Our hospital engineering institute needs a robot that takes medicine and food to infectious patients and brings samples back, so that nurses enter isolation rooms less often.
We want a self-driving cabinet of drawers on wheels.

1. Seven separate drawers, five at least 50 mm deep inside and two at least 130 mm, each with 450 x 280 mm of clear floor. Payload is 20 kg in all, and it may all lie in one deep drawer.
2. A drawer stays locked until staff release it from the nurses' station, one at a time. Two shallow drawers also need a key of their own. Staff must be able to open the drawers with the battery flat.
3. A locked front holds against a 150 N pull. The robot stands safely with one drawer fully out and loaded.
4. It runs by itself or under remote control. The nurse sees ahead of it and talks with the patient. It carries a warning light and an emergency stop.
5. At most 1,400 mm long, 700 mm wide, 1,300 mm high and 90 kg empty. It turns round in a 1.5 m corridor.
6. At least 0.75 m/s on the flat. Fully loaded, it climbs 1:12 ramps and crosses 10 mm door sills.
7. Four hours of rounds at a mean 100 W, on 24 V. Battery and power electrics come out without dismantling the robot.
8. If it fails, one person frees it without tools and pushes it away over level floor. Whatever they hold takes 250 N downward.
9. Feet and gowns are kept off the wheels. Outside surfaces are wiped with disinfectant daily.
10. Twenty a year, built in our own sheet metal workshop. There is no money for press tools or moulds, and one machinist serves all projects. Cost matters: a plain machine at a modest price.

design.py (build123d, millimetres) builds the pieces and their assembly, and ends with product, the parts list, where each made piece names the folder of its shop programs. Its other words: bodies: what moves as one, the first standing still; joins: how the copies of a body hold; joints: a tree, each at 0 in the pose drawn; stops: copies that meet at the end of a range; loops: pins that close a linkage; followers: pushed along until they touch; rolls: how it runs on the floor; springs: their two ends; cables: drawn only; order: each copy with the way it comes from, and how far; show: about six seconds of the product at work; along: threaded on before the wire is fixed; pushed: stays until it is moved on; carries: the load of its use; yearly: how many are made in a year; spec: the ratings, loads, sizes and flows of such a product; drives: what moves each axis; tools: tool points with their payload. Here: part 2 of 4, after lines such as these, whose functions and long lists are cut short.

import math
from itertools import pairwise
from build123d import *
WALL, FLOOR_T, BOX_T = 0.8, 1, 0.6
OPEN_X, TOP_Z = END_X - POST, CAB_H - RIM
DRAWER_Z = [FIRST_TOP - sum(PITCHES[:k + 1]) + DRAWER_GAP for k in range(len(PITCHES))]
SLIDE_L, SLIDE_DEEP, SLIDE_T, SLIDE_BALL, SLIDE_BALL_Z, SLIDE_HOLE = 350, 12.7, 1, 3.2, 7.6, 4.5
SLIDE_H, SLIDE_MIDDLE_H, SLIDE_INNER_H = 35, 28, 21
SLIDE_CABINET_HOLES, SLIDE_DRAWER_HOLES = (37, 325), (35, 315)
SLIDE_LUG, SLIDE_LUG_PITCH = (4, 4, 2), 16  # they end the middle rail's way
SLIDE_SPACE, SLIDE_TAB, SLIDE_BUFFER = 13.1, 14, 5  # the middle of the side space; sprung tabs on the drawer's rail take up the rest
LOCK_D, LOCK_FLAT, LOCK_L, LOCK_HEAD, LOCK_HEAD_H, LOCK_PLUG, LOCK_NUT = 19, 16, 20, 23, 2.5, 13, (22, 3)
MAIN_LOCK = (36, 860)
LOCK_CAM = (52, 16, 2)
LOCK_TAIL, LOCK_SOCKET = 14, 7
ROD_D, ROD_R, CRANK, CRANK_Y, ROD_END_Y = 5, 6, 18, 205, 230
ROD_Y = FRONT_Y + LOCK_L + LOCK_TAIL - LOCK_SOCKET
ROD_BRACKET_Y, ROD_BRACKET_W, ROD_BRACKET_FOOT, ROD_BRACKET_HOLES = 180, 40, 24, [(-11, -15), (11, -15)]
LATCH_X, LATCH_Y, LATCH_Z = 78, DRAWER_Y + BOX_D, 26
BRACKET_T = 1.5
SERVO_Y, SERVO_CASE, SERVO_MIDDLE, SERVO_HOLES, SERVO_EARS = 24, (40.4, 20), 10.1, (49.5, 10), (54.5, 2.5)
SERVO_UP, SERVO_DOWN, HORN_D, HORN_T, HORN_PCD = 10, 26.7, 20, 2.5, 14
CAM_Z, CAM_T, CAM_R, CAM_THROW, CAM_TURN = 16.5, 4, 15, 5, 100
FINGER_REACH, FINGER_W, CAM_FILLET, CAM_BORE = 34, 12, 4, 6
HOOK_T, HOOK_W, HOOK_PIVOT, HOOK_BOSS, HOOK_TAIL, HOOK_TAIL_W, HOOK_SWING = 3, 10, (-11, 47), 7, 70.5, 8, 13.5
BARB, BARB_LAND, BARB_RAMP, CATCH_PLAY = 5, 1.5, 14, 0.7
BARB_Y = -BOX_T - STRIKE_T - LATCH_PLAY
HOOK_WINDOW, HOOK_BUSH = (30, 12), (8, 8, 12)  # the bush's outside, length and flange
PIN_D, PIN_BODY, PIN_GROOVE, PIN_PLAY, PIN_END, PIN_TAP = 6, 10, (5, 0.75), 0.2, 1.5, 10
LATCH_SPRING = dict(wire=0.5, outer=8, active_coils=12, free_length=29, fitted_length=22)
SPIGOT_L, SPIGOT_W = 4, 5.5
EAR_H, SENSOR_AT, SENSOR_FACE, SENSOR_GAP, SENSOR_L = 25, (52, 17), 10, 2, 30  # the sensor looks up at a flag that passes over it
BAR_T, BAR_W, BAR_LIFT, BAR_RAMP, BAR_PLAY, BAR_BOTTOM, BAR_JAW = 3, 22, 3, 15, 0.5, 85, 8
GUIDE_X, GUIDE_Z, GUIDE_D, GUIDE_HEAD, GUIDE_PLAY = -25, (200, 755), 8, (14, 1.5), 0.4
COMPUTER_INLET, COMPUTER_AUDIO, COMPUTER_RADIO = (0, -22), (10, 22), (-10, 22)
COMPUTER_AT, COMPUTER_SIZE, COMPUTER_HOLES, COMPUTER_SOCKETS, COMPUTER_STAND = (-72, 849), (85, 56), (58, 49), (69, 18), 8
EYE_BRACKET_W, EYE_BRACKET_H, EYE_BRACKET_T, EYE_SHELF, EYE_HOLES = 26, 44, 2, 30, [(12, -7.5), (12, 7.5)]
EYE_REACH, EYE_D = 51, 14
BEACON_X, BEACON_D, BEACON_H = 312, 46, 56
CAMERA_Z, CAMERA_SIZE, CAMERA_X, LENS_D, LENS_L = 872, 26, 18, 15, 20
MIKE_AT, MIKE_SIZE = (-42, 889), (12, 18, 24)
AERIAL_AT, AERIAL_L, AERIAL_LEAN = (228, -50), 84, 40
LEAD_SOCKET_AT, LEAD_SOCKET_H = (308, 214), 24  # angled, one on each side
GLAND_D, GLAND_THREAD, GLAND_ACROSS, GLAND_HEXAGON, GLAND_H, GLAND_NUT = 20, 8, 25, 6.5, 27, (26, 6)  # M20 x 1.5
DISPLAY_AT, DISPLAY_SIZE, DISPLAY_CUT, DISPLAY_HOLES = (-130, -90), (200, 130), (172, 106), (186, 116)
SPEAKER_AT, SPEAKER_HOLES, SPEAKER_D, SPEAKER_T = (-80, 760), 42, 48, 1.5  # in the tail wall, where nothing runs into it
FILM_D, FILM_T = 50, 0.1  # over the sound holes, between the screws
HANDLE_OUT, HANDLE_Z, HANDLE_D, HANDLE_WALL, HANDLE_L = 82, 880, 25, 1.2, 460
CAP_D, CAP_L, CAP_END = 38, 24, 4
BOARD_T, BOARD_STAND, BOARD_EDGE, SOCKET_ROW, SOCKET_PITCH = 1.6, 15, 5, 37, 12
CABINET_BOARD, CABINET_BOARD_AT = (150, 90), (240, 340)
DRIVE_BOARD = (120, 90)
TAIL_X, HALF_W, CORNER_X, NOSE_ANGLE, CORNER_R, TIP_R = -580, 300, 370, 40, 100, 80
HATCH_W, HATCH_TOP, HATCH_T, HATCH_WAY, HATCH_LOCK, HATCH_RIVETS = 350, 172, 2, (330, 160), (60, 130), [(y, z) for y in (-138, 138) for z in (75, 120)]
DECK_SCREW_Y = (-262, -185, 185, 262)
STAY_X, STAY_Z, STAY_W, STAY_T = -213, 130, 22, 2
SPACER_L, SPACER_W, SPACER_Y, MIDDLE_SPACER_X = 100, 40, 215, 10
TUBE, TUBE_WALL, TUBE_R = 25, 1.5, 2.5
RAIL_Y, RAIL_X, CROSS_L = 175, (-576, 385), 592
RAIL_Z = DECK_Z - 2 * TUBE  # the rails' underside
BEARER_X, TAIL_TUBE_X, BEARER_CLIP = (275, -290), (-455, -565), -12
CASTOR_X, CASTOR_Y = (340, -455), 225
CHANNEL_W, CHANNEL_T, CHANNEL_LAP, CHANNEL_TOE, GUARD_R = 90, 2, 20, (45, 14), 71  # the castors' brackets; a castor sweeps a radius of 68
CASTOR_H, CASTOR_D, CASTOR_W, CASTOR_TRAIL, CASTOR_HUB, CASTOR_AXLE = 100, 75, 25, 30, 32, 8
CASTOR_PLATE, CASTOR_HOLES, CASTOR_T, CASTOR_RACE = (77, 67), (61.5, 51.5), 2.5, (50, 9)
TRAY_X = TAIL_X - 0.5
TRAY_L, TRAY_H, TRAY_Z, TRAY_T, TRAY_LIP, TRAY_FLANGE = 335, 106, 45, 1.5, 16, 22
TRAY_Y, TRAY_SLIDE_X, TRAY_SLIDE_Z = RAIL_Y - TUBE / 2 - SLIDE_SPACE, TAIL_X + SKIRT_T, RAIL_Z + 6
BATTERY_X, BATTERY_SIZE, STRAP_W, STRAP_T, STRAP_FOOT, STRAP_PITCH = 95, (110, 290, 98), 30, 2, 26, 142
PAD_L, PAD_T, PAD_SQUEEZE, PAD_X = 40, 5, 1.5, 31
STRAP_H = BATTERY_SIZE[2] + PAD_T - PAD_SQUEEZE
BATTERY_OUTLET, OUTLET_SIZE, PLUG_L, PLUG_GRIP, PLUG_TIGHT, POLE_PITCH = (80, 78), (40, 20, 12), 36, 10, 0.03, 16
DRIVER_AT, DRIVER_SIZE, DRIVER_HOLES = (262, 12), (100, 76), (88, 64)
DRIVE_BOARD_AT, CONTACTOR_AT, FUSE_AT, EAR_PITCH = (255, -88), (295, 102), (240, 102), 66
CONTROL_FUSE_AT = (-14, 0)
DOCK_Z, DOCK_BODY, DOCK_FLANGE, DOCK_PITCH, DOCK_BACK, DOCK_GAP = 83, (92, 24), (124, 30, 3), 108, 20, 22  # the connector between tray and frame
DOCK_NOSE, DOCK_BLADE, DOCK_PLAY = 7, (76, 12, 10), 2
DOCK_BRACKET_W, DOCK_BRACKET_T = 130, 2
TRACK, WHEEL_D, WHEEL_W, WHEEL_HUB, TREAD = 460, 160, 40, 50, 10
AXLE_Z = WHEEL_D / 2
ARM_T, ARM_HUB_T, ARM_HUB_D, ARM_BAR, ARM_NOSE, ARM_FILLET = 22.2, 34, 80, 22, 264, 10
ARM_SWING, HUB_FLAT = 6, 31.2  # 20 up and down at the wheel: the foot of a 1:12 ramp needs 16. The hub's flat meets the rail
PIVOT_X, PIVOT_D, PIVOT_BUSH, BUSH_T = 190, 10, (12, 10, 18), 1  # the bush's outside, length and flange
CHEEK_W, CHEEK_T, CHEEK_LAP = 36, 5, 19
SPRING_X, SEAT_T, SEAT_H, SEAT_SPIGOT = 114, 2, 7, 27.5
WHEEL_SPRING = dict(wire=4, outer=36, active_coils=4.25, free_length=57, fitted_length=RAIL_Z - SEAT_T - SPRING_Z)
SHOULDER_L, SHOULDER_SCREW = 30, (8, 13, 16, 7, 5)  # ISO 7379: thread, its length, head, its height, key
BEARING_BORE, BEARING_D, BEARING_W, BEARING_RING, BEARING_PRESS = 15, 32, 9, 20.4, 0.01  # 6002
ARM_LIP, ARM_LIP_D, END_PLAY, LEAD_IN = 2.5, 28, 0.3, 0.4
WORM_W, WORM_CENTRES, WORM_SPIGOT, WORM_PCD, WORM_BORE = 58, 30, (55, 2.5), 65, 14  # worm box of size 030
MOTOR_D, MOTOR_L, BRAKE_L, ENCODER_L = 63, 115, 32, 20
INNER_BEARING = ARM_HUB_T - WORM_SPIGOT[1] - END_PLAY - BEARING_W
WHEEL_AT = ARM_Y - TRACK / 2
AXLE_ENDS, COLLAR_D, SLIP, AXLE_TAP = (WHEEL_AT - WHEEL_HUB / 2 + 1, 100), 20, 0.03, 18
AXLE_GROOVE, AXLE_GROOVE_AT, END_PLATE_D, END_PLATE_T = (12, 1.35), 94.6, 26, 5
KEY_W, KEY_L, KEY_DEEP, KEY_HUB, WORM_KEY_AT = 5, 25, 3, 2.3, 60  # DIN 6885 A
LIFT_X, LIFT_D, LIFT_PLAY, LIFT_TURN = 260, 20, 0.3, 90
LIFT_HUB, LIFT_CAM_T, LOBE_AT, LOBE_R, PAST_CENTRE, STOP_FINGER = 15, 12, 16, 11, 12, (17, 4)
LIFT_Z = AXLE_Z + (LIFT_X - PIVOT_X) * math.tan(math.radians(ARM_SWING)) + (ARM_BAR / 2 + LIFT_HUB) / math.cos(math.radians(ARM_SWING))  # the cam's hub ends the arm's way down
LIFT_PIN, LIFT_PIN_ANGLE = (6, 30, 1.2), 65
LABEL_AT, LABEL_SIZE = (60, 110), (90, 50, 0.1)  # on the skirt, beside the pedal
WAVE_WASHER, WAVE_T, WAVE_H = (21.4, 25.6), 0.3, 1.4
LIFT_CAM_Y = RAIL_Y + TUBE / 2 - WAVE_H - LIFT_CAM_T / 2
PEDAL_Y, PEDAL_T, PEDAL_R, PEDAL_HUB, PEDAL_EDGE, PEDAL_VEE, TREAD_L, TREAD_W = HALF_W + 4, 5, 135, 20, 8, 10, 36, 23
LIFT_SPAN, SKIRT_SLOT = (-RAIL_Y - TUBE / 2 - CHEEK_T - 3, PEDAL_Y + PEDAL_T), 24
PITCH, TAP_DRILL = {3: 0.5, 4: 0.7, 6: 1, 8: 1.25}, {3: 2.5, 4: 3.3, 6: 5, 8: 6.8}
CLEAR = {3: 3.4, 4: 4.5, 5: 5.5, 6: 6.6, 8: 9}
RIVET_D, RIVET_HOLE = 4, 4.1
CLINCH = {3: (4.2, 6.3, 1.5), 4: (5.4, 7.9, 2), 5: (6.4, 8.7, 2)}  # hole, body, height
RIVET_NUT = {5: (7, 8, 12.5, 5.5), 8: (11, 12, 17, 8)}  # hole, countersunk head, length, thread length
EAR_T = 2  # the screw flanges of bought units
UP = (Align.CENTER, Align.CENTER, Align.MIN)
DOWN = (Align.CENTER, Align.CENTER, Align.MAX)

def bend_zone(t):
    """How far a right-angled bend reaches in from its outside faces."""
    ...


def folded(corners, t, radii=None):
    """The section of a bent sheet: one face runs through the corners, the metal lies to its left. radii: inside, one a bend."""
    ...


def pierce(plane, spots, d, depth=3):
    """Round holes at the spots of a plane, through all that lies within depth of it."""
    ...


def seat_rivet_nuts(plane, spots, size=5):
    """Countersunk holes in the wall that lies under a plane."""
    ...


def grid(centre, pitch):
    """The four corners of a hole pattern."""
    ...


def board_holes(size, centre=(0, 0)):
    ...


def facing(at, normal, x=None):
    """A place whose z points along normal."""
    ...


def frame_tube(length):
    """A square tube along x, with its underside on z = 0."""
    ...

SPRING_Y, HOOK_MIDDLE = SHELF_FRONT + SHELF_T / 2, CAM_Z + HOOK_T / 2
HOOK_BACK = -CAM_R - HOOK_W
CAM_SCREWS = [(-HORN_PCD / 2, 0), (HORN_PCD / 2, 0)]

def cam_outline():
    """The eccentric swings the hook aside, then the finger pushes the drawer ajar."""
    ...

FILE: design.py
def make_latch_cam():
    with BuildPart() as cam:
        extrude(cam_outline(), amount=CAM_T)
        pierce(Plane.XY, CAM_SCREWS, CLEAR[3], CAM_T)
        pierce(Plane.XY, [(0, 0)], CAM_BORE, CAM_T)  # way to the horn's screw
    return cam.part


def make_latch_hook():
    """Its pivot lies in line with the barb, so that a pull on the drawer doesn't open it; a long bush keeps it from cocking."""
    (x, y), flank, half = HOOK_PIVOT, -CAM_R, HOOK_TAIL_W / 2
    tip = BARB_Y - BARB_LAND - BARB_RAMP
    with BuildPart() as hook:
        with BuildSketch():
            Polygon((HOOK_BACK, tip), (HOOK_BACK + BARB, tip), (flank + BARB, BARB_Y - BARB_LAND), (flank + BARB, BARB_Y), (flank, BARB_Y), (flank, y - HOOK_W),
                    (x + half, y - 3), (x + half, HOOK_TAIL), (x - half, HOOK_TAIL), (x - half, y + HOOK_W), (HOOK_BACK, y - 6), align=None)
            with Locations(HOOK_PIVOT):
                Circle(HOOK_BOSS)
                Circle(HOOK_BUSH[0] / 2, mode=Mode.SUBTRACT)
            with Locations((HOOK_BACK, SPRING_Y)):
                Rectangle(SPIGOT_L, SPIGOT_W, align=(Align.MAX, Align.CENTER))
        extrude(amount=HOOK_T)
    return hook.part


def turned(outline):
    """The half section of a round piece, from its (radius, z) corners."""
    with BuildSketch(Plane.XZ) as section:
        Polygon(*outline, align=None)
    return section.sketch


def tapped(d, depth, z=0, way=1):
    """The corners of a blind tapped hole, from the drill's point to its countersunk mouth at z."""
    drill, deep = TAP_DRILL[d] / 2, depth + 3 * PITCH[d]
    corners = [(0, deep + 0.6 * drill), (drill, deep), (drill, depth), (d / 2, depth), (d / 2, LEAD_IN), (d / 2 + LEAD_IN, 0)]
    return [(r, z + way * along) for r, along in corners]


PIN_JOURNAL, PIN_SHOULDER = PIN_D - SLIP, CAM_Z + HOOK_T + BUSH_T - HOOK_BUSH[1]
PIN_GROOVE_AT = PIN_SHOULDER + HOOK_BUSH[1] + PIN_PLAY
PIN_L = PIN_GROOVE_AT + PIN_GROOVE[1] + PIN_END
PIN_OUTLINE = [(PIN_BODY / 2, 0), (PIN_BODY / 2, PIN_SHOULDER), (PIN_JOURNAL / 2, PIN_SHOULDER), (PIN_JOURNAL / 2, PIN_L - LEAD_IN), (PIN_JOURNAL / 2 - LEAD_IN, PIN_L)]


def groove(bottom, wide, z):
    """Cuts the groove of a retaining clip."""
    revolve(turned([(bottom / 2, z), (bottom, z), (bottom, z + wide), (bottom / 2, z + wide)]), Axis.Z, mode=Mode.SUBTRACT)


def make_hook_pin():
    with BuildPart() as pin:
        revolve(turned([*tapped(4, PIN_TAP), *PIN_OUTLINE, (0, PIN_L)]), Axis.Z)
        groove(*PIN_GROOVE, PIN_GROOVE_AT)
    return pin.part


def coil(spring):
    with BuildPart() as tube:
        Cylinder(spring["outer"] / 2, spring["fitted_length"], align=UP)
        Hole(spring["outer"] / 2 - spring["wire"])
    return tube.part


def make_hook_spring():
    return coil(LATCH_SPRING)


def make_release_bar():
    """The lock's crank lifts it, and its greased ramps press on the tails of all hooks."""
    tail = HOOK_PIVOT[0] - HOOK_TAIL_W / 2
    edge, notch = tail + BAR_LIFT, tail - BAR_PLAY
    pin_x, pin_z, slot = MAIN_LOCK[0] - LATCH_X, MAIN_LOCK[1] - CRANK, ROD_D + 0.3
    with BuildPart() as bar:
        with BuildSketch(Plane.XZ):
            with Locations((edge, BAR_BOTTOM)):
                Rectangle(BAR_W, pin_z - BAR_BOTTOM, align=(Align.MAX, Align.MIN))
            with Locations((edge, pin_z)):
                Rectangle(edge - pin_x + BAR_JAW, slot + 2 * BAR_JAW, align=(Align.MAX, Align.CENTER))
            with Locations((pin_x, pin_z)):
                SlotCenterToCenter(2 * CRANK + 1, slot, mode=Mode.SUBTRACT)
            with Locations(*[(0, z + LATCH_Z + CAM_Z - 1) for z in DRAWER_Z]):
                Polygon((edge, -BAR_RAMP), (edge, HOOK_T + 3), (notch, HOOK_T + 3), (notch, 0), align=None, mode=Mode.SUBTRACT)
            with Locations(*[(GUIDE_X, z - CRANK / 2) for z in GUIDE_Z]):
                SlotCenterToCenter(CRANK, GUIDE_D + 0.3, rotation=90, mode=Mode.SUBTRACT)
        extrude(amount=BAR_T)
    return bar.part


GUIDE_NECK = BAR_T + GUIDE_PLAY
GUIDE_L = GUIDE_NECK + GUIDE_HEAD[1]
GUIDE_OUTLINE = [(GUIDE_D / 2, 0), (GUIDE_D / 2, GUIDE_NECK), (GUIDE_HEAD[0] / 2, GUIDE_NECK), (GUIDE_HEAD[0] / 2, GUIDE_L)]


def make_guide_bush():
    with BuildPart() as bush:
        revolve(turned([(CLEAR[4] / 2, 0), *GUIDE_OUTLINE, (CLEAR[4] / 2, GUIDE_L)]), Axis.Z)
    return bush.part


def make_lock_rod():
    with BuildPart() as rod:
        with BuildLine() as path:
            FilletPolyline((0, 0, 0), (0, CRANK_Y - ROD_Y, 0), (0, CRANK_Y - ROD_Y, -CRANK), (0, ROD_END_Y - ROD_Y, -CRANK), radius=ROD_R)
        with BuildSketch(Plane.XZ):
            Circle(ROD_D / 2)
        sweep(path=path.line)
    return rod.part


def make_rod_bracket():
    """It hangs from the top, which lies on z = 0."""
    rod = MAIN_LOCK[1] - TOP_Z + WALL
    with BuildPart() as bracket:
        with BuildSketch(Plane.YZ):
            add(folded([(0, rod - 9), (0, 0), (-ROD_BRACKET_FOOT, 0)], BRACKET_T))
        extrude(amount=ROD_BRACKET_W / 2, both=True)
        pierce(Plane.XY, ROD_BRACKET_HOLES, CLEAR[4])
        pierce(Plane.XZ, [(0, rod)], ROD_D + 0.3)
    return bracket.part


def bare_board(size):
    with BuildPart() as board:
        with BuildSketch():
            Rectangle(*size)
            with Locations(*board_holes(size)):
                Circle(1.6, mode=Mode.SUBTRACT)
        extrude(amount=BOARD_T)
    return board.part


def make_cabinet_board():
    return bare_board(CABINET_BOARD)


def make_drive_board():
    return bare_board(DRIVE_BOARD)


# Frame

RAIL_MIDDLE = sum(RAIL_X) / 2
RAIL_RIVETS = [(TRAY_SLIDE_X + x - RAIL_MIDDLE, TRAY_SLIDE_Z - RAIL_Z) for x in SLIDE_CABINET_HOLES]


def make_frame_rail():
    with BuildPart() as rail:
        add(frame_tube(RAIL_X[1] - RAIL_X[0]))
        seat_rivet_nuts(Plane.XY.rotated((180, 0, 0)), [(SPRING_X - RAIL_MIDDLE, 0)])
        pierce(Plane.XZ, RAIL_RIVETS, RIVET_HOLE, TUBE)  # through both walls, so that it serves either side
    return rail.part


def make_bearer_tube():
    with BuildPart() as tube:
        add(frame_tube(CROSS_L))
        seat_rivet_nuts(Plane.XY.offset(TUBE), [(-SPACER_Y, 0), (SPACER_Y, 0)], 8)
        pierce(Plane.XY, [(BEARER_CLIP, 0)], RIVET_HOLE)
    return tube.part


def make_tail_tube():
    with BuildPart() as tube:
        add(frame_tube(CROSS_L))
        seat_rivet_nuts(Plane.XY.offset(TUBE), [(y, 0) for y in DECK_SCREW_Y])
    return tube.part


def make_castor_bracket():
    """A channel that is welded under and against the rail. Its round end backs the skirt and keeps it off the castor. y points outward from the castor's axis."""
    half, under, face, (toe, low) = CHANNEL_W / 2, RAIL_Z - CASTOR_H, RAIL_Y + TUBE / 2 - CASTOR_Y, CHANNEL_TOE
    heel, top = face - TUBE + TUBE_WALL, under + CHANNEL_LAP
    with BuildPart() as bracket:
        with BuildSketch(Plane.XZ):
            add(folded([(-half, top), (-half, 0), (half, 0), (half, top)], CHANNEL_T))
        extrude(amount=GUARD_R, both=True)
        with BuildSketch(Plane.YZ):
            Polygon((heel, 0), (toe, 0), (toe, low), (face + CHANNEL_LAP / 2, top), (face, top), (face, under), (heel, under), align=None)
        extrude(amount=half, both=True, mode=Mode.INTERSECT)
        with BuildSketch():
            Circle(GUARD_R)
            Rectangle(CHANNEL_W - 3 * bend_zone(CHANNEL_T), GUARD_R, align=(Align.CENTER, Align.MIN), mode=Mode.INTERSECT)
        extrude(amount=CHANNEL_T)
        pierce(Plane.XY, grid((0, 0), CASTOR_HOLES), CLEAR[8])
    return bracket.part


CHEEK_TOP, LIFT_IN_CHEEK = RAIL_Z - AXLE_Z + CHEEK_LAP, (LIFT_X - PIVOT_X, LIFT_Z - AXLE_Z)


def make_inner_cheek():
    """It is welded to the rail with the outer cheek, the pivot bolt and a distance sleeve in place."""
    with BuildPart() as cheek:
        with BuildSketch():
            Circle(CHEEK_W / 2)
            Rectangle(CHEEK_W, CHEEK_TOP, align=(Align.CENTER, Align.MIN))
            Circle(SHOULDER_SCREW[0] / 2, mode=Mode.SUBTRACT)  # M8
        extrude(amount=CHEEK_T / 2, both=True)
    return cheek.part


def make_outer_cheek():
    """It bears the arm's pivot and the greased shaft of the lift."""
    r, (x, z) = CHEEK_W / 2, LIFT_IN_CHEEK
    with BuildPart() as cheek:
        with BuildSketch():
            SlotCenterPoint((x / 2, z / 2), (x, z), CHEEK_W)
            Polygon((-r, 0), (0, 0), (x, z), (x + r, z), (x + r, CHEEK_TOP), (-r, CHEEK_TOP), align=None)
            Circle((PIVOT_D + 0.2) / 2, mode=Mode.SUBTRACT)
            with Locations(LIFT_IN_CHEEK):
                Circle((LIFT_D + LIFT_PLAY) / 2, mode=Mode.SUBTRACT)
        extrude(amount=CHEEK_T / 2, both=True)
    return cheek.part


SEAT_OUTLINE = [(WHEEL_SPRING["outer"] / 2, 0), (WHEEL_SPRING["outer"] / 2, SEAT_T), (SEAT_SPIGOT / 2, SEAT_T), (SEAT_SPIGOT / 2, SEAT_H - 1), (SEAT_SPIGOT / 2 - 1, SEAT_H)]


def make_spring_seat():
    """One on the arm and one under the rail centre the wheel's spring."""
    with BuildPart() as seat:
        revolve(turned([(CLEAR[5] / 2, 0), *SEAT_OUTLINE, (CLEAR[5] / 2, SEAT_H)]), Axis.Z)
    return seat.part


def make_skirt_stay():
    """It lies on a rail and holds the skirt, whose inner face is y = 0."""
    top = RAIL_Z + TUBE + STAY_T
    with BuildPart() as stay:
        with BuildSketch(Plane.YZ):
            add(folded([(0, STAY_Z - top - STAY_W / 2), (0, 0), (RAIL_Y - HALF_W - 5, 0)], STAY_T))
        extrude(amount=STAY_W / 2, both=True)
        pierce(Plane.XZ, [(0, STAY_Z - top)], CLINCH[5][0])
    return stay.part


# Wheel lift. Its pieces lie about the shaft's axis z, with y upward, and turn counterclockwise to lift.

PIN_WAY = Vector(1, 0).rotate(Axis.Z, LIFT_PIN_ANGLE)


def make_lift_shaft():
    start, end = LIFT_SPAN
    with BuildPart() as shaft:
        with BuildSketch(Plane.XY.offset(-end)):
            Circle(LIFT_D / 2)
        extrude(amount=end - start)
        for s in (-1, 1):
            pierce(Plane((0, 0, s * LIFT_CAM_Y), z_dir=PIN_WAY), [(0, 0)], LIFT_PIN[0], LIFT_D)
    return shaft.part


def make_lift_cam():
    """The lobe goes past the lowest point, so that the wheel's spring keeps it there. At each end a finger stops on the rail."""
    reach, r = STOP_FINGER
    rise = RAIL_Z - LIFT_Z - r
    with BuildPart() as cam:
        with BuildSketch():
            Circle(LIFT_HUB)
            with PolarLocations(LOBE_AT / 2, 1, start_angle=270 + PAST_CENTRE - LIFT_TURN):
                SlotCenterToCenter(LOBE_AT, 2 * LOBE_R)
            for tip in (Vector(-reach, rise), Vector(reach, rise).rotate(Axis.Z, -LIFT_TURN)):
                SlotCenterPoint(tip / 2, tip, 2 * r)
            Circle((LIFT_D + LIFT_PLAY) / 2, mode=Mode.SUBTRACT)
        extrude(amount=LIFT_CAM_T / 2, both=True)
        pierce(Plane((0, 0, 0), z_dir=PIN_WAY), [(0, 0)], LIFT_PIN[0], 2 * LIFT_HUB)
    return cam.part


def make_lift_pedal():
    """A rocker: the rear tread lifts the wheels, the front one sets them down. Its inner face lies on z = 0."""
    t, zone = PEDAL_T, bend_zone(PEDAL_T)
    vee = Plane(Rot(0, 0, PEDAL_VEE))
    with BuildPart() as pedal:
        with BuildSketch(vee):
            Polygon((0, -PEDAL_HUB), (PEDAL_R, -t), (PEDAL_R, PEDAL_EDGE), (0, PEDAL_EDGE), align=None)
        with BuildSketch():
            Circle(PEDAL_HUB)
        extrude(amount=-t)
        with BuildSketch(Plane(vee.location * Location(Plane.YZ.offset(PEDAL_R)))):
            add(folded([(PEDAL_EDGE + zone, -TREAD_W), (PEDAL_EDGE + zone, 0), (PEDAL_EDGE - 1, 0)], t))
        extrude(amount=-TREAD_L)
        fillet(pedal.edges().group_by(Axis.Z)[0].filter_by(lambda edge: abs(edge.length - t) < 1e-3), 6)
        mirror(about=Plane.YZ)
        Hole((LIFT_D + LIFT_PLAY) / 2)
    return pedal.part


# Power tray

DRIVER_SCREWS = grid(DRIVER_AT, DRIVER_HOLES)
CONTACTOR_SCREWS, FUSE_SCREWS = ([(x, y - EAR_PITCH / 2), (x, y + EAR_PITCH / 2)] for x, y in (CONTACTOR_AT, FUSE_AT))
STRAP_SCREWS = [(BATTERY_X + s * STRAP_PITCH / 2, 0) for s in (-1, 1)]
DOCK_SCREWS = [(s * DOCK_PITCH / 2, 0) for s in (-1, 1)]


def seat_dock(plane):
    """The cut-out of one half of the connector, with the holes of its clinch nuts."""
    with BuildSketch(plane) as window:
        RectangleRounded(DOCK_BODY[0] + DOCK_PLAY, DOCK_BODY[1] + DOCK_PLAY, 2)
        with Locations(*DOCK_SCREWS):
            Circle(CLINCH[4][0] / 2)
    extrude(window.sketch, amount=3, both=True, mode=Mode.SUBTRACT)


def make_power_tray():
    """The hatch is riveted to the flanges of its sides; its front corners are TIG-welded."""
    t, zone, top, floor = TRAY_T, bend_zone(TRAY_T), TRAY_H - TRAY_T, TRAY_Z + TRAY_T
    with BuildPart() as pan:
        with BuildSketch(Plane.YZ.offset(zone)):
            add(folded([(-TRAY_Y, top), (-TRAY_Y, -t), (TRAY_Y, -t), (TRAY_Y, top)], t))
        extrude(amount=TRAY_L - 2 * zone)
        with BuildSketch(Plane.XZ):
            add(folded([(0, TRAY_LIP), (0, -t), (TRAY_L, -t), (TRAY_L, top)], t))
        extrude(amount=TRAY_Y - zone, both=True)
        with BuildSketch(Plane.XY.offset(TRAY_LIP + 2)):
            add(folded([(2 * zone, TRAY_Y), (0, TRAY_Y), (0, TRAY_Y - TRAY_FLANGE)], t))
            with Locations((TRAY_L - t - 0.2, TRAY_Y)):  # side and front meet edge to edge
                Rectangle(zone, t, align=(Align.MAX, Align.MAX))
            with Locations((TRAY_L, TRAY_Y - t - 0.2)):
                Rectangle(t, zone, align=(Align.MAX, Align.MAX))
            mirror(about=Plane.XZ)
        extrude(amount=top - TRAY_LIP - 2)
        pierce(Plane.YZ, [(y, z - floor) for y, z in HATCH_RIVETS], CLEAR[4])
        pierce(Plane.XZ, [(TRAY_SLIDE_X - TRAY_X + x, TRAY_SLIDE_Z - floor) for x in SLIDE_DRAWER_HOLES], RIVET_HOLE, RAIL_Y)
        pierce(Plane.XY, DRIVER_SCREWS + CONTACTOR_SCREWS + FUSE_SCREWS + STRAP_SCREWS, CLINCH[4][0])
        pierce(Plane.XY, board_holes(DRIVE_BOARD, DRIVE_BOARD_AT), CLEAR[3])
        seat_dock(Plane.YZ.offset(TRAY_L).shift_origin((TRAY_L, 0, DOCK_Z)))
    return pan.part


def make_dock_bracket():
    """It hangs from the rear bearer. Its origin is the middle of the connector, in the face toward the tray."""
    t, top = DOCK_BRACKET_T, RAIL_Z + TUBE - TRAY_Z - TRAY_T - DOCK_Z
    with BuildPart() as bracket:
        with BuildSketch(Plane.XZ):
            add(folded([(t, -DOCK_BODY[1]), (t, top), (BEARER_X[1] - TUBE / 2 - TRAY_X - TRAY_L - DOCK_GAP, top)], t))
        extrude(amount=DOCK_BRACKET_W / 2, both=True)
        seat_dock(Plane.YZ)
    return bracket.part


def make_battery_strap():
    """It holds the battery down and lengthwise; the tray's sides hold it across."""
    left, right = (BATTERY_X + s * (BATTERY_SIZE[0] / 2 + 1) for s in (-1, 1))
    with BuildPart() as strap:
        with BuildSketch(Plane.XZ):
            add(folded([(left - STRAP_FOOT, 0), (left, 0), (left, STRAP_H), (right, STRAP_H), (right, 0), (right + STRAP_FOOT, 0)], STRAP_T))
        extrude(amount=STRAP_W / 2, both=True)
        pierce(Plane.XY, STRAP_SCREWS, CLEAR[5])
    return strap.part


def make_strap_pad():
    """Firm EPDM sponge; squeezed by 30%, each presses with about 60 N."""
    with BuildPart() as pad:
        with BuildSketch():
            RectangleRounded(PAD_L, STRAP_W, 3)
        extrude(amount=-PAD_T)
    return pad.part


# Drives

WORM_SCREWS = [(WORM_PCD / 2 * math.cos(math.radians(a)), WORM_PCD / 2 * math.sin(math.radians(a))) for a in (45, 135, 225, 315)]
SPIGOT_FLOOR = ARM_HUB_T - WORM_SPIGOT[1] - 0.5


def arm_outline():
    with BuildSketch() as outline:
        Circle(ARM_HUB_D / 2)
        with Locations((ARM_NOSE / 2, 0)):
            SlotCenterToCenter(ARM_NOSE, ARM_BAR)
        fillet([v for v in outline.vertices() if v.Y and abs(math.hypot(v.X, v.Y) - ARM_HUB_D / 2) < 1e-3], ARM_FILLET)
        Rectangle(4 * ARM_NOSE, 2 * HUB_FLAT, mode=Mode.INTERSECT)
    return outline.sketch


def make_swing_arm():
    """The same piece serves both sides, turned over."""
    with BuildPart() as arm:
        extrude(arm_outline(), amount=ARM_T)
        with BuildSketch():
            Circle(ARM_HUB_D / 2)
            Rectangle(ARM_HUB_D, 2 * HUB_FLAT, mode=Mode.INTERSECT)
        extrude(amount=ARM_HUB_T)
        with Locations((0, 0, ARM_HUB_T)):
            Hole(WORM_SPIGOT[0] / 2, ARM_HUB_T - SPIGOT_FLOOR)
            Hole(BEARING_D / 2, ARM_HUB_T - ARM_LIP)
            Hole(ARM_LIP_D / 2)
        pierce(Plane.XY, WORM_SCREWS, CLEAR[6], ARM_HUB_T)
        pierce(Plane.XY, [(PIVOT_X, 0)], PIVOT_BUSH[0], ARM_HUB_T)
        pierce(Plane.XZ, [(SPRING_X, ARM_T / 2)], CLEAR[5], ARM_BAR)
        mouths = arm.edges().filter_by(GeomType.CIRCLE).filter_by(lambda e: any(abs(e.radius - d / 2) < 1e-3 and abs(e.center().Z - z) < 1e-3 for d, z in
                                                                                  ((WORM_SPIGOT[0], ARM_HUB_T), (BEARING_D, SPIGOT_FLOOR), (PIVOT_BUSH[0], ARM_T), (PIVOT_BUSH[0], 0))))
        chamfer(mouths, LEAD_IN)
    return arm.part


SEAT_D, COLLAR_AT, KEYWAYS = BEARING_BORE + BEARING_PRESS, ARM_LIP + BEARING_W, ((WHEEL_AT, BEARING_BORE), (WORM_KEY_AT, WORM_BORE))
SLEEVE_L, SLEEVE_BORE = ARM_LIP - WHEEL_AT - WHEEL_HUB / 2, BEARING_BORE + 0.2


def axle_halves(grinding=0):
    """The axle's outline from each end to the collar, with stock on the bearing seats."""
    (wheel_end, worm_end), seat, nose, tail = AXLE_ENDS, SEAT_D / 2 + grinding, (BEARING_BORE - SLIP) / 2, (WORM_BORE - SLIP) / 2
    return ([(nose - LEAD_IN, wheel_end), (nose, wheel_end + LEAD_IN), (nose, ARM_LIP - 1), (seat, ARM_LIP - 0.5), (seat, COLLAR_AT), (COLLAR_D / 2, COLLAR_AT)],
            [(tail - LEAD_IN, worm_end), (tail, worm_end - LEAD_IN), (tail, INNER_BEARING + BEARING_W), (seat, INNER_BEARING + BEARING_W - 0.5),
             (seat, INNER_BEARING), (COLLAR_D / 2, INNER_BEARING)])


def make_axle():
    wheel_half, worm_half = axle_halves()
    with BuildPart() as axle:
        revolve(turned([*tapped(6, AXLE_TAP, AXLE_ENDS[0]), *wheel_half, *worm_half[::-1], (0, AXLE_ENDS[1])]), Axis.Z)
        groove(*AXLE_GROOVE, AXLE_GROOVE_AT)
        for z, d in KEYWAYS:
            with BuildSketch(Plane.YZ.offset(d / 2 - KEY_DEEP)):
                with Locations((0, z)):
                    SlotOverall(KEY_L, KEY_W, rotation=90)
            extrude(amount=KEY_W, mode=Mode.SUBTRACT)
    return axle.part


def make_wheel_sleeve():
    """Between the wheel's hub and the bearing's inner ring."""
    with BuildPart() as sleeve:
        Cylinder(COLLAR_D / 2, SLEEVE_L, align=UP)
        Hole(SLEEVE_BORE / 2)
    return sleeve.part


def make_axle_end_plate():
    with BuildPart() as plate:
        Cylinder(END_PLATE_D / 2, END_PLATE_T, align=UP)
        Hole(CLEAR[6] / 2)
    return plate.part


def make_wheel_spring():
    return coil(WHEEL_SPRING)


# Bought units

def slide_rail(height, web, lip, turned_in, back, front):
    low = min(web, lip)
    with BuildPart() as rail:
        with BuildSketch(Plane.YZ.offset(back)):
            with Locations((0, low)):
                Rectangle(height, abs(lip - web), align=(Align.CENTER, Align.MIN))
            with Locations((0, low + (SLIDE_T if web < lip else -SLIDE_T))):
                Rectangle(height - 2 * SLIDE_T - 2 * turned_in, abs(lip - web), align=(Align.CENTER, Align.MIN), mode=Mode.SUBTRACT)
            with Locations((0, (web + lip) / 2)):
                Rectangle(height - 2 * SLIDE_T, abs(lip - web) - 2 * SLIDE_T, mode=Mode.SUBTRACT)
        extrude(amount=front - back)
    return rail.part


def ball_rows(outer, inner, x):
    return [Location((x, s * (outer + inner - 2 * SLIDE_T) / 4, SLIDE_BALL_Z), (0, 90, 0)) for s in (-1, 1)]


def make_slide_cabinet_rail():
    with BuildPart() as rail:
        add(slide_rail(SLIDE_H, 0, SLIDE_DEEP - 1.8, 1.5, -SLIDE_L, 0))
        with Locations(*ball_rows(SLIDE_H, SLIDE_MIDDLE_H, -SLIDE_L / 2)):
            Cylinder(SLIDE_BALL / 2 + 0.05, SLIDE_L + 1, mode=Mode.SUBTRACT)
        with Locations((SLIDE_T / 2 - SLIDE_L, 0, 0)):
            Box(SLIDE_T, SLIDE_INNER_H, SLIDE_DEEP, align=UP)  # the stop at the back
        with Locations((SLIDE_T + SLIDE_BUFFER + SLIDE_LUG[0] - SLIDE_L / 2, 0, SLIDE_T)), GridLocations(0, SLIDE_LUG_PITCH, 1, 2):
            Box(*SLIDE_LUG, align=(Align.MIN, Align.CENTER, Align.MIN))
        pierce(Plane.XY, [(-x, 0) for x in SLIDE_CABINET_HOLES], SLIDE_HOLE)
    return rail.part


def make_slide_middle_rail():
    with BuildPart() as rail:
        add(slide_rail(SLIDE_MIDDLE_H, 3.4, SLIDE_DEEP - 1.4, 1.5, SLIDE_T + SLIDE_BUFFER - SLIDE_L, -1))
        pierce(Plane.XY, [(-x, 0) for x in SLIDE_CABINET_HOLES], 10, SLIDE_DEEP)
        with Locations((SLIDE_T + SLIDE_BUFFER - SLIDE_L, 0, 3.4)), GridLocations(0, SLIDE_LUG_PITCH, 1, 2):
            Box(*SLIDE_LUG, align=(Align.MIN, Align.CENTER, Align.MAX))
        with Locations(*ball_rows(SLIDE_H, SLIDE_MIDDLE_H, -0.73 * SLIDE_L), *ball_rows(SLIDE_MIDDLE_H, SLIDE_INNER_H, -0.26 * SLIDE_L)):
            Cylinder(SLIDE_BALL / 2, 0.44 * SLIDE_L)
    return rail.part


def make_slide_drawer_rail():
    with BuildPart() as rail:
        add(slide_rail(SLIDE_INNER_H, SLIDE_DEEP, 5.2, 0, SLIDE_T + SLIDE_BUFFER - SLIDE_L, 0))
        with Locations(*ball_rows(SLIDE_MIDDLE_H, SLIDE_INNER_H, -SLIDE_L / 2)):
            Cylinder(SLIDE_BALL / 2 + 0.05, SLIDE_L + 1, mode=Mode.SUBTRACT)
        with Locations(*[(-x, 0, SLIDE_DEEP) for x in SLIDE_DRAWER_HOLES]):  # the tabs
            Box(SLIDE_TAB, SLIDE_TAB, SLIDE_SPACE - SLIDE_DEEP, align=UP)
        pierce(Plane.XY.offset(SLIDE_DEEP), [(-x, 0) for x in SLIDE_DRAWER_HOLES], SLIDE_HOLE)
    return rail.part


def make_slide_buffer():
    """The rubber on the slide's back stop: it is what a closing drawer meets."""
    with BuildPart() as buffer:
        with Locations((SLIDE_T - SLIDE_L, 0, SLIDE_T)):
            Box(SLIDE_BUFFER, SLIDE_INNER_H, SLIDE_DEEP - SLIDE_T, align=(Align.MIN, Align.CENTER, Align.MIN))
    return buffer.part


def make_castor_plate():
    (race, high), pin = CASTOR_RACE, CASTOR_AXLE / 2 + 1
    under = -2 * CASTOR_T - high - 0.2
    with BuildPart() as plate:
        with BuildSketch():
            RectangleRounded(*CASTOR_PLATE, 6)
            with GridLocations(*CASTOR_HOLES, 2, 2):
                Circle(4.1, mode=Mode.SUBTRACT)
        extrude(amount=-CASTOR_T)
        revolve(turned([(0, -CASTOR_T), (0.36 * race, -CASTOR_T), (0.46 * race, -CASTOR_T - 4), (pin, -CASTOR_T - 4),
                        (pin, under), (pin + 2.4, under), (pin, under - 2.4), (0, under - 2.4)]), Axis.Z)
    return plate.part


def make_castor_fork():
    (race, high), axle = CASTOR_RACE, CASTOR_D / 2 - CASTOR_H
    top, wide = -CASTOR_T - high, CASTOR_HUB + 2 * CASTOR_T
    with BuildPart() as fork:
        with BuildSketch(Plane.XZ):
            Polygon((-race / 2, top), (-CASTOR_TRAIL - 10, axle), (-CASTOR_TRAIL + 8, axle - 6), (race / 2, top - high), (race / 2, top), align=None)
            with Locations((-CASTOR_TRAIL, axle)):
                Circle(10.4)
        extrude(amount=wide / 2, both=True)
        with Locations((0, 0, top - CASTOR_T)):
            Box(2 * CASTOR_D, CASTOR_HUB, CASTOR_H, align=DOWN, mode=Mode.SUBTRACT)
        with Locations((0, 0, top)):
            Cone(race / 2, 0.46 * race, high / 2, align=UP)  # lower ball race
            Hole(CASTOR_AXLE / 2 + 1.1, high)
        with BuildSketch(Plane.XZ.offset(wide / 2), Plane.XZ.offset(-wide / 2 - 5)):  # head and nut of the axle bolt
            with Locations((-CASTOR_TRAIL, axle)):
                RegularPolygon(6.5, 6, major_radius=False)
        extrude(amount=5)
        with Locations(Location((-CASTOR_TRAIL, 0, axle), (90, 0, 0))):
            Cylinder(CASTOR_AXLE / 2, wide)
    return fork.part

def make_castor_wheel():
    r, half = CASTOR_D / 2, CASTOR_W / 2
    side = [(CASTOR_AXLE / 2 + 0.1, CASTOR_HUB / 2 - 0.2), (9, CASTOR_HUB / 2 - 0.2), (9, 5), (25, 5), (25, half), (r, half)]
    with BuildPart() as wheel:
        with BuildSketch() as section:
            Polygon(*[(x, -y) for x, y in side], *side[::-1], align=None)
            fillet(section.vertices().group_by(Axis.X)[-1], 4)
        revolve(axis=Axis.Y)
    return wheel.part


def keyed_bore(d, length):
    """A bore along z with a DIN 6885 keyway toward +x."""
    Cylinder(d / 2, length, mode=Mode.SUBTRACT)
    Box(d / 2 + KEY_HUB, KEY_W, length, align=(Align.MIN, Align.CENTER, Align.CENTER), mode=Mode.SUBTRACT)


def make_wheel_centre():
    rim, half = WHEEL_D / 2 - TREAD, WHEEL_W / 2
    side = [(0, WHEEL_HUB / 2), (16, WHEEL_HUB / 2), (18, 3), (rim - 6, 3), (rim - 4, half), (rim, half)]
    with BuildPart() as centre:
        revolve(turned([(r, -z) for r, z in side] + side[::-1]), Axis.Z)
        keyed_bore(BEARING_BORE, 2 * WHEEL_HUB)
        with PolarLocations(rim * 0.6, 6):
            Hole(13)
    return centre.part


def make_wheel_tyre():
    with BuildPart() as tyre:
        Cylinder(WHEEL_D / 2, WHEEL_W)
        fillet(tyre.edges().filter_by(GeomType.CIRCLE), 6)
        Hole(WHEEL_D / 2 - TREAD)
    return tyre.part


MOTOR_X = -52  # the worm box's input flange


def make_gearmotor():
    """A worm box of size 030 with motor, brake and encoder. The hollow output lies on z, the worm above it along x."""
    worm = Plane.YZ.offset(MOTOR_X).shift_origin((MOTOR_X, WORM_CENTRES, 0))
    with BuildPart() as unit:
        with BuildSketch():
            with Locations((0, 8)):
                RectangleRounded(80, 96, 6)
        extrude(amount=WORM_W / 2, both=True)
        Cylinder(WORM_SPIGOT[0] / 2 - SLIP / 2, WORM_W + 2 * WORM_SPIGOT[1])
        with BuildSketch(worm):
            Circle(22)
        extrude(amount=14)
        for d, start, length in ((MOTOR_D + 7, 0, 6), (MOTOR_D, 6, MOTOR_L), (56, 6 + MOTOR_L, BRAKE_L), (44, 6 + MOTOR_L + BRAKE_L, ENCODER_L)):
            with BuildSketch(worm.offset(-start)):
                Circle(d / 2)
            extrude(amount=-length)
        Hole(14.1)
        for s in (-1, 1):
            pierce(Plane.XY.offset(s * WORM_W / 2), WORM_SCREWS, 6, 14)  # M6
    return unit.part


def make_gearmotor_output():
    with BuildPart() as sleeve:
        Cylinder(14, WORM_W + 2 * WORM_SPIGOT[1] - 1)
        keyed_bore(WORM_BORE, 2 * WORM_W)
    return sleeve.part


def make_bearing_inner():
    with BuildPart() as ring:
        Cylinder(BEARING_RING / 2, BEARING_W, align=UP)
        Hole(BEARING_BORE / 2)
    return ring.part


def make_bearing_outer():
    with BuildPart() as ring:
        Cylinder(BEARING_D / 2, BEARING_W, align=UP)
        chamfer(ring.edges().filter_by(GeomType.CIRCLE), 0.3)
        Hole(BEARING_RING / 2 + 0.1)
    return ring.part


def make_flanged_bush(bore, d, length, flange):
    t, r = BUSH_T, d / 2
    with BuildPart() as bush:
        revolve(turned([(bore / 2, t - length), (r - 0.3, t - length), (r, t - length + 0.8), (r, 0), (flange / 2, 0), (flange / 2, t), (bore / 2, t)]), Axis.Z)
    return bush.part


def make_pivot_bolt():
    """The shoulder's end lies on z = 0."""
    r, (size, length, head, high, key) = (PIVOT_D - SLIP) / 2, SHOULDER_SCREW
    with BuildPart() as bolt:
        revolve(turned([(0, -length), (size / 2 - 0.6, -length), (size / 2, 0.6 - length), (size / 2, 0), (r - 0.3, 0), (r, 0.3), (r, SHOULDER_L),
                        (head / 2, SHOULDER_L), (head / 2, SHOULDER_L + high), (0, SHOULDER_L + high)]), Axis.Z)
        with BuildSketch(Plane.XY.offset(SHOULDER_L + high)):
            RegularPolygon(key / 2, 6, major_radius=False)
        extrude(amount=-0.6 * high, mode=Mode.SUBTRACT)
    return bolt.part


def make_key():
    with BuildPart() as key:
        with BuildSketch():
            SlotOverall(KEY_L, KEY_W)
        extrude(amount=KEY_W)
    return key.part


def make_servo():
    """The underside of its ears lies on z = 0, its output on the z axis."""
    with BuildPart() as case:
        with BuildSketch(Plane.XY.offset(-SERVO_DOWN)):
            with Locations((SERVO_MIDDLE, 0)):
                RectangleRounded(*SERVO_CASE, 1)
        extrude(amount=SERVO_DOWN + SERVO_UP)
        with BuildSketch():
            with Locations((SERVO_MIDDLE, 0)):
                RectangleRounded(SERVO_EARS[0] + 1, SERVO_CASE[1], 1.6)
                with GridLocations(*SERVO_HOLES, 2, 2):
                    Circle(CLEAR[3] / 2, mode=Mode.SUBTRACT)
        extrude(amount=SERVO_EARS[1])
        with Locations((0, 0, SERVO_UP)):
            Cylinder(6.5, 1.6, align=UP)
            Hole(3.05, 4)
    return case.part


def make_servo_horn():
    with BuildPart() as horn:
        under = CAM_Z - HORN_T
        revolve(turned([(0, SERVO_UP - 4), (2.95, SERVO_UP - 4), (2.95, under - 2), (4.4, under - 2), (4.4, under), (HORN_D / 2, under), (HORN_D / 2, CAM_Z), (0, CAM_Z)]), Axis.Z)
        pierce(Plane.XY.offset(CAM_Z), CAM_SCREWS, 3, HORN_T)  # M3
    return horn.part


def make_drawer_sensor():
    """Its face lies on z = 0; two nuts set its gap."""
    with BuildPart() as sensor:
        Cylinder(4, SENSOR_L, align=DOWN)
    return sensor.part


def make_lock_barrel(length=LOCK_L):
    with BuildPart() as barrel:
        Cylinder(LOCK_D / 2, length, align=DOWN)
        Box(LOCK_D, LOCK_FLAT, 2 * length, mode=Mode.INTERSECT)
        Cylinder(LOCK_HEAD / 2, LOCK_HEAD_H, align=UP)
        chamfer(barrel.edges().group_by(Axis.Z)[-1], 1)
        Hole(LOCK_PLUG / 2 + 0.05)
    return barrel.part


def make_lock_plug(length=LOCK_L, tail=0.2):
    with BuildPart() as plug:
        with Locations((0, 0, LOCK_HEAD_H)):
            Cylinder(LOCK_PLUG / 2, LOCK_HEAD_H + length + tail, align=DOWN)
            Box(2.1, 7.6, 16, align=DOWN, mode=Mode.SUBTRACT)  # keyway
    return plug.part


SET_SCREW_Z = -LOCK_L - LOCK_TAIL + LOCK_SOCKET / 2


def make_main_lock_plug():
    with BuildPart() as plug:
        add(make_lock_plug(tail=LOCK_TAIL))
        pierce(Plane.XY.offset(-LOCK_L - LOCK_TAIL), [(0, 0)], ROD_D + 0.1, LOCK_SOCKET)
        pierce(Plane.XZ.offset(LOCK_PLUG / 2), [(0, SET_SCREW_Z)], 4, LOCK_PLUG / 2)  # M4
    return plug.part


def make_lock_cam(length=LOCK_L, reach=LOCK_CAM[0]):
    wide, t = LOCK_CAM[1:]
    with BuildPart() as cam:
        with BuildSketch(Plane.XY.offset(-length - 0.2)):
            with Locations(((reach - wide / 2) / 2, 0)):
                RectangleRounded(reach + wide / 2, wide, 3)
        extrude(amount=-t)
        with BuildSketch(Plane.XY.offset(-length - 0.2 - t)):
            RegularPolygon(4, 6, major_radius=False)
        extrude(amount=-3.5)  # the cam's screw
    return cam.part


def make_lock_key():
    with BuildPart() as key:
        with BuildSketch(Plane.YZ):
            with Locations((0, LOCK_HEAD_H - 16)):
                Rectangle(7.5, 30, align=(Align.CENTER, Align.MIN))
            with Locations((0, LOCK_HEAD_H + 19)):
                Circle(10)
                with Locations((0, 2)):
                    Circle(2.5, mode=Mode.SUBTRACT)
        extrude(amount=1, both=True)
    return key.part


def make_panel_nut(d, across, high):
    with BuildPart() as nut:
        with BuildSketch():
            RegularPolygon(across / 2, 6, major_radius=False)
            Circle(d / 2, mode=Mode.SUBTRACT)
        extrude(amount=high)
    return nut.part


def make_beacon():
    r = BEACON_D / 2
    with BuildPart() as beacon:
        with BuildSketch(Plane.XZ):
            with BuildLine():
                Polyline((r - 1.5, 18), (r - 1.5, 12), (r, 12), (r, 0), (6, 0), (6, -8), (0, -8), (0, BEACON_H), (2, BEACON_H))
                Spline((2, BEACON_H), (r - 7, BEACON_H - 13), (r - 1.5, 18), tangents=((1, 0), (0, -1)))
            make_face()
        revolve(axis=Axis.Z)
    return beacon.part


def make_camera():
    """It stands on z = 0 and looks along +x."""
    with BuildPart() as camera:
        Box(CAMERA_SIZE, CAMERA_SIZE, CAMERA_SIZE, align=UP)
        fillet(camera.edges().filter_by(Axis.X), 3)
        Hole(1.5, 7)  # M3
        pierce(Plane.YZ.offset(CAMERA_SIZE / 2), [(0, CAMERA_SIZE / 2)], 12, 7)  # lens mount M12 x 0.5
    return camera.part


def make_camera_lens():
    with BuildPart() as lens:
        revolve(turned([(0, -6), (6, -6), (6, 6), (LENS_D / 2, 6), (LENS_D / 2, LENS_L), (5.5, LENS_L), (5, LENS_L - 1.5), (0, LENS_L - 1)]), Axis.Z)
    return lens.part


def make_microphone():
    """Its origin lies on its back, on the screw."""
    deep, wide, high = MIKE_SIZE
    with BuildPart() as mike:
        with Locations((0, 0, -5)):
            Box(deep, wide, high, align=(Align.MIN, Align.CENTER, Align.MIN))
        fillet(mike.edges().filter_by(Axis.X), 2)
        pierce(Plane.YZ, [(0, 0)], CLEAR[3], deep)
        pierce(Plane.YZ.offset(deep), grid((0, high / 2), (4, 4)), 2, 1)
    return mike.part


def make_obstacle_board():
    with BuildPart() as board:
        with Locations((2, 0, 0)):
            Box(EYE_SHELF + 2, EYE_BRACKET_W + 2, BOARD_T, align=(Align.MIN, Align.CENTER, Align.MIN))
        pierce(Plane.XY, EYE_HOLES, CLEAR[3])
    return board.part


def make_obstacle_sensor():
    """The optics on their board; they look along +x."""
    axis = BOARD_T + 11
    with BuildPart() as sensor:
        with Locations((17, 0, BOARD_T)):
            Box(14, 20, 19, align=(Align.MIN, Align.CENTER, Align.MIN))
        with Locations((4, 0, BOARD_T)):
            Box(13, 7, 16, align=(Align.MIN, Align.CENTER, Align.MIN))  # socket
        with BuildSketch(Plane.YZ.offset(31)):
            with Locations((0, axis)):
                Circle(EYE_D / 2)
        extrude(amount=EYE_REACH - 31)
        pierce(Plane.YZ.offset(EYE_REACH), [(0, axis)], EYE_D - 4, 2)
    return sensor.part


def make_lead_socket():
    with BuildPart() as socket:
        Cylinder(6, LEAD_SOCKET_H, align=UP)
        Cylinder(4, 8, align=DOWN)
        with Locations(Location((5, 0, LEAD_SOCKET_H), (0, 90, 0))):
            Cylinder(5, 26)
    return socket.part


def make_aerial():
    with BuildPart() as aerial:
        Cylinder(5, 12, align=UP)
        Cylinder(3, 8, align=DOWN)
        with Locations(Location((0, 0, 12), (0, AERIAL_LEAN, 0))):
            Sphere(4.5)
            Cone(3.5, 2.8, AERIAL_L, align=UP)
    return aerial.part


def make_display():
    with BuildPart() as display:
        with BuildSketch():
            RectangleRounded(*DISPLAY_SIZE, 6)
            with GridLocations(*DISPLAY_HOLES, 2, 2):
                Circle(CLEAR[3] / 2, mode=Mode.SUBTRACT)
        extrude(amount=EAR_T)
        with BuildSketch():
            RectangleRounded(DISPLAY_CUT[0] - 2, DISPLAY_CUT[1] - 2, 3)
        extrude(amount=-18)
    return display.part


def make_display_glass():
    with BuildPart() as glass:
        with BuildSketch(Plane.XY.offset(EAR_T)):
            RectangleRounded(DISPLAY_CUT[0] - 6, DISPLAY_CUT[1] - 6, 3)
        extrude(amount=1.5)
    return glass.part


def make_loudspeaker():
    r = SPEAKER_D / 2
    with BuildPart() as speaker:
        with BuildSketch():
            RectangleRounded(SPEAKER_HOLES + 10, SPEAKER_HOLES + 10, 5)
            with GridLocations(SPEAKER_HOLES, SPEAKER_HOLES, 2, 2):
                Circle(CLEAR[3] / 2, mode=Mode.SUBTRACT)
        extrude(amount=-SPEAKER_T)
        revolve(turned([(0, 0), (0, -32), (20, -32), (20, -19), (r - 1, -SPEAKER_T), (r - 1, 0)]), Axis.Z)
        Cone(8, r - 2, 12, align=DOWN, mode=Mode.SUBTRACT)
    return speaker.part


def make_speaker_film():
    """It keeps liquid out of the sound holes."""
    with BuildPart() as film:
        Cylinder(FILM_D / 2, FILM_T, align=UP)
    return film.part


def make_computer():
    with BuildPart() as computer:
        with BuildSketch():
            RectangleRounded(*COMPUTER_SIZE, 3)
            with GridLocations(*COMPUTER_HOLES, 2, 2):
                Circle(1.6, mode=Mode.SUBTRACT)
        extrude(amount=BOARD_T)
        Box(34, 30, 12, align=UP)  # heat sink
        with GridLocations(*COMPUTER_SOCKETS, 2, 2):
            Box(16, 14, 16, align=UP)  # four USB sockets
        with Locations(COMPUTER_AUDIO, COMPUTER_RADIO):  # the loudspeaker's terminals and the aerial's socket
            Box(8, 8, 8, align=UP)
        with Locations(COMPUTER_INLET):
            Box(12, 8, 12, align=UP)
    return computer.part


def make_stop_body():
    with BuildPart() as body:
        revolve(turned([(0, -13), (11, -13), (11, 0), (14.75, 0), (14.75, 11), (9.2, 11), (9.2, 5), (0, 5)]), Axis.Z)
    return body.part


def make_stop_head():
    with BuildPart() as head:
        revolve(turned([(0, 10), (9.1, 10), (9.1, 20), (20, 20), (20, 39), (0, 39)]), Axis.Z)
        fillet(head.edges().group_by(Axis.Z)[-1], 9)
    return head.part


def make_stop_contacts():
    with BuildPart() as contacts:
        with Locations((0, 0, -13)):
            Box(29.5, 29.5, 6, align=DOWN)
            Box(20, 38, 34, align=DOWN)
    return contacts.part


SWITCH_PIVOT, SWITCH_THROW = 8, 26


def make_main_switch():
    """The top of its case seats behind the panel, on z = 0."""
    with BuildPart() as switch:
        Box(29, 17.5, 24, align=DOWN)
        Cylinder(6, 12, align=UP)
        with Locations((0, 0, SWITCH_PIVOT)):
            Cylinder(4.4, 4, align=UP, mode=Mode.SUBTRACT)
            Sphere(4.35, mode=Mode.SUBTRACT)
    return switch.part


def make_switch_lever():
    with BuildPart() as lever:
        Sphere(4.3)
        Cone(2, 3, 21, align=UP)
        fillet(lever.edges().group_by(Axis.Z)[-1], 2)
    return lever.part


def make_power_lamp():
    with BuildPart() as lamp:
        revolve(turned([(0, -18), (4, -18), (4, 0), (6, 0), (6, 8), (5, 10), (3.5, 10), (3.5, 14), (2, 16), (0, 16)]), Axis.Z)
    return lamp.part


def make_charge_socket():
    with BuildPart() as socket:
        revolve(turned([(0, -14), (6, -14), (6, 0), (6.9, 0), (6.9, 2), (4.8, 2), (4.8, -8), (0, -8)]), Axis.Z)
        with Locations((0, 0, -8)), PolarLocations(2.7, 3):  # plus, minus and the pin that tells of the plug
            Cylinder(0.5, 6, align=UP)
    return socket.part


def make_handle_cap():
    with BuildPart() as cap:
        with Locations((0, 0, CAP_END)):
            Cylinder(CAP_D / 2, CAP_L, align=DOWN)
        fillet(cap.edges().filter_by(GeomType.CIRCLE), 5)
        Cylinder(HANDLE_D / 2 - 0.15, CAP_L, align=DOWN, mode=Mode.SUBTRACT)
    return cap.part


def make_battery():
    """Its finger-safe outlet looks along +x."""
    wide, high, deep = OUTLET_SIZE
    with BuildPart() as battery:
        Box(*BATTERY_SIZE, align=UP)
        fillet(battery.edges(), 3)
        with Locations(facing((BATTERY_SIZE[0] / 2, *BATTERY_OUTLET), (1, 0, 0))):
            Box(wide, high, deep, align=UP)
            with Locations((0, 0, deep)):
                Box(wide - 6, high - 6, PLUG_GRIP, align=DOWN, mode=Mode.SUBTRACT)
    return battery.part


def make_battery_plug():
    """Its origin lies on the mouth of the battery's outlet."""
    wide, high, _ = OUTLET_SIZE
    with BuildPart() as plug:
        Box(wide, high, PLUG_L, align=UP)
        fillet(plug.edges().filter_by(Axis.Z), 3)
        Box(wide - 6 + PLUG_TIGHT, high - 6 + PLUG_TIGHT, PLUG_GRIP, align=DOWN)
    return plug.part


def dock_half(nose):
    """Its flange lies on z = 0, and floats on two bushes."""
    with BuildPart() as half:
        with BuildSketch():
            RectangleRounded(*DOCK_FLANGE[:2], 3)
            with Locations(*DOCK_SCREWS):
                Circle(CLEAR[4] / 2, mode=Mode.SUBTRACT)
        extrude(amount=DOCK_FLANGE[2])
        with BuildSketch(Plane.XY.offset(-DOCK_BACK)):
            RectangleRounded(*DOCK_BODY, 2)
        extrude(amount=DOCK_BACK + nose)
    return half.part


def make_dock_socket():
    nose, (wide, high, deep) = DOCK_GAP - DOCK_NOSE - DOCK_PLAY, DOCK_BLADE
    with BuildPart() as socket:
        add(dock_half(nose))
        with Locations((0, 0, nose)):
            Box(wide + 0.1, high + 0.1, deep, align=DOWN, mode=Mode.SUBTRACT)
    return socket.part


def make_dock_plug():
    with BuildPart() as plug:
        add(dock_half(DOCK_NOSE))
        with Locations((0, 0, DOCK_NOSE)):
            Box(*DOCK_BLADE, align=UP)
        chamfer(plug.edges().group_by(Axis.Z)[-1], DOCK_PLAY)
    return plug.part


def make_motor_driver():
    with BuildPart() as driver:
        with BuildSketch():
            RectangleRounded(*DRIVER_SIZE, 3)
            with GridLocations(*DRIVER_HOLES, 2, 2):
                Circle(CLEAR[4] / 2, mode=Mode.SUBTRACT)
        extrude(amount=EAR_T)
        Box(DRIVER_SIZE[0] - 26, DRIVER_SIZE[1] - 4, 18, align=UP)
        with GridLocations(0, 8, 1, 8):
            Box(40, 2, 30, align=UP)  # fins
        with GridLocations(58, 0, 2, 1):
            Box(14, 50, 28, align=UP)  # terminals
    return driver.part


def eared_unit(size):
    """A box with two screw ears along y and two studs on top."""
    with BuildPart() as unit:
        with BuildSketch():
            RectangleRounded(size[0], EAR_PITCH + 12, 3)
            with GridLocations(0, EAR_PITCH, 1, 2):
                Circle(CLEAR[4] / 2, mode=Mode.SUBTRACT)
        extrude(amount=EAR_T)
        Box(*size, align=UP)
        with GridLocations(0, 28, 1, 2):
            Cylinder(5, size[2] + 8, align=UP)
    return unit.part


def make_contactor():
    return eared_unit((44, 46, 42))


def make_fuse_block():
    with BuildPart() as block:
        add(eared_unit((38, 50, 24)))
        with Locations(CONTROL_FUSE_AT):
            Box(6, 8, 32, align=UP)  # outlet of the 5 A way
    return block.part


# Standard parts

BUTTON_HEAD = {3: (5.7, 1.65, 2), 4: (7.6, 2.2, 2.5), 5: (9.5, 2.75, 3), 8: (14, 4.4, 5)}  # ISO 7380: diameter, height, key
CAP_HEAD = {6: (10, 6, 5), 8: (13, 8, 6)}  # ISO 4762
LOCK_NUTS = {3: (5.5, 2.4, 4), 4: (7, 3.2, 5), 5: (8, 4.7, 6.2), 8: (13, 6.8, 9.2)}  # ISO 7040: across flats, hexagon, height


def shank(d, length):
    return [(0, -length), (0.38 * d, -length), (d / 2, 0.12 * d - length), (d / 2, 0)]


def make_button_screw(d, length):
    head, high, key = BUTTON_HEAD[d]
    with BuildPart() as screw:
        revolve(turned([*shank(d, length), (head / 2, 0), (head / 2, 0.15 * high), (0.42 * head, 0.55 * high), (0.26 * head, high), (0, high)]), Axis.Z)
        with BuildSketch(Plane.XY.offset(high)):
            RegularPolygon(key / 2, 6, major_radius=False)
        extrude(amount=-0.6 * high, mode=Mode.SUBTRACT)
    return screw.part


def make_cap_screw(d, length):
    head, high, key = CAP_HEAD[d]
    with BuildPart() as screw:
        revolve(turned([*shank(d, length), (head / 2, 0), (head / 2, 0.9 * high), (0.45 * head, high), (0, high)]), Axis.Z)
        with BuildSketch(Plane.XY.offset(high)):
            RegularPolygon(key / 2, 6, major_radius=False)
        extrude(amount=-0.55 * high, mode=Mode.SUBTRACT)
    return screw.part


def make_castor_bolt():
    with BuildPart() as bolt:
        revolve(turned([*shank(8, 16), (0, 0)]), Axis.Z)
        with BuildSketch():
            RegularPolygon(6.5, 6, major_radius=False)
        extrude(amount=5.3)
    return bolt.part


def make_set_screw():
    with BuildPart() as screw:
        revolve(turned([*shank(4, 4), (0, 0)]), Axis.Z)
    return screw.part


def make_lock_nut(d):
    across, hexagon, high = LOCK_NUTS[d]
    with BuildPart() as nut:
        add(make_panel_nut(d, across, hexagon))
        Cylinder(0.45 * across, high, align=UP)
        Hole(d / 2)
    return nut.part


def make_washer(bore, outside, t):
    with BuildPart() as washer:
        Cylinder(outside / 2, t, align=UP)
        Hole(bore / 2)
    return washer.part


def make_e_clip(groove):
    outside, t = {5: (11, 0.7), 12: (23, 1.3)}[groove]  # DIN 6799
    with BuildPart() as clip:
        add(make_washer(groove, outside, t))
        Box(outside, 0.84 * groove, 4 * t, align=(Align.MIN, Align.CENTER, Align.CENTER), mode=Mode.SUBTRACT)
    return clip.part


def make_clinch_nut(d):
    hole, body, high = CLINCH[d]
    with BuildPart() as nut:
        revolve(turned([(d / 2, -0.9), (hole / 2, -0.9), (hole / 2, 0), (body / 2, 0), (body / 2, high), (d / 2, high)]), Axis.Z)
    return nut.part


def make_rivet_nut(d):
    hole, head, length, thread = RIVET_NUT[d]
    neck = d / 2 + 0.15
    with BuildPart() as nut:
        revolve(turned([(d / 2, -length), (hole / 2, -length), (hole / 2, (hole - head) / 2), (head / 2, 0), (neck, 0), (neck, thread - length), (d / 2, thread - length)]), Axis.Z)
    return nut.part


def make_blind_rivet(grip):
    """As set; the head lies on z = 0."""
    r = RIVET_D / 2
    with BuildPart() as rivet:
        revolve(turned([(0, -grip - 4.4), (r, -grip - 4), (2.9, -grip - 1.4), (2.9, -grip), (r, -grip), (r, 0), (4, 0), (4, 0.5), (2.7, 1.2), (1.2, 1.5), (1.2, 0.6), (0, 0.6)]), Axis.Z)
    return rivet.part


def make_gland(d, leads=(0,)):
    """Its insert is slit, so that leads go in with their plugs on. It seats on z = 0."""
    with BuildPart() as gland:
        Cylinder(GLAND_ACROSS / 2 - 0.5, GLAND_H, align=UP)
        fillet(gland.edges().group_by(Axis.Z)[-1], 5)
        with BuildSketch():
            RegularPolygon(GLAND_ACROSS / 2, 6, major_radius=False)
        extrude(amount=GLAND_HEXAGON)
        Cylinder(GLAND_D / 2, GLAND_THREAD, align=DOWN)
        pierce(Plane.XY, [(0, y) for y in leads], d, GLAND_H)
    return gland.part


def make_spring_pin():
    d, length, wall = LIFT_PIN
    with BuildPart() as pin:
        Cylinder(d / 2, length, align=DOWN)
        chamfer(pin.edges().filter_by(GeomType.CIRCLE), 1.3, wall / 2)
        Hole(d / 2 - wall)
        Box(0.6 * wall, d, length, align=(Align.CENTER, Align.MAX, Align.MAX), mode=Mode.SUBTRACT)
    return pin.part


def make_pedal_label():
    with BuildPart() as label:
        Box(*LABEL_SIZE, align=UP)
    return label.part


def make_wave_washer():
    """Three waves, at its working height."""
    wave, turns = (WAVE_H - WAVE_T) / 2, [math.radians(a) for a in range(0, 360, 10)]
    rims = [Edge.make_spline([(d / 2 * math.cos(a), d / 2 * math.sin(a), wave + wave * math.cos(3 * a)) for a in turns], periodic=True) for d in WAVE_WASHER]
    with BuildPart() as washer:
        extrude(Face.make_surface_from_curves(*rims), amount=WAVE_T, dir=(0, 0, 1))
    return washer.part
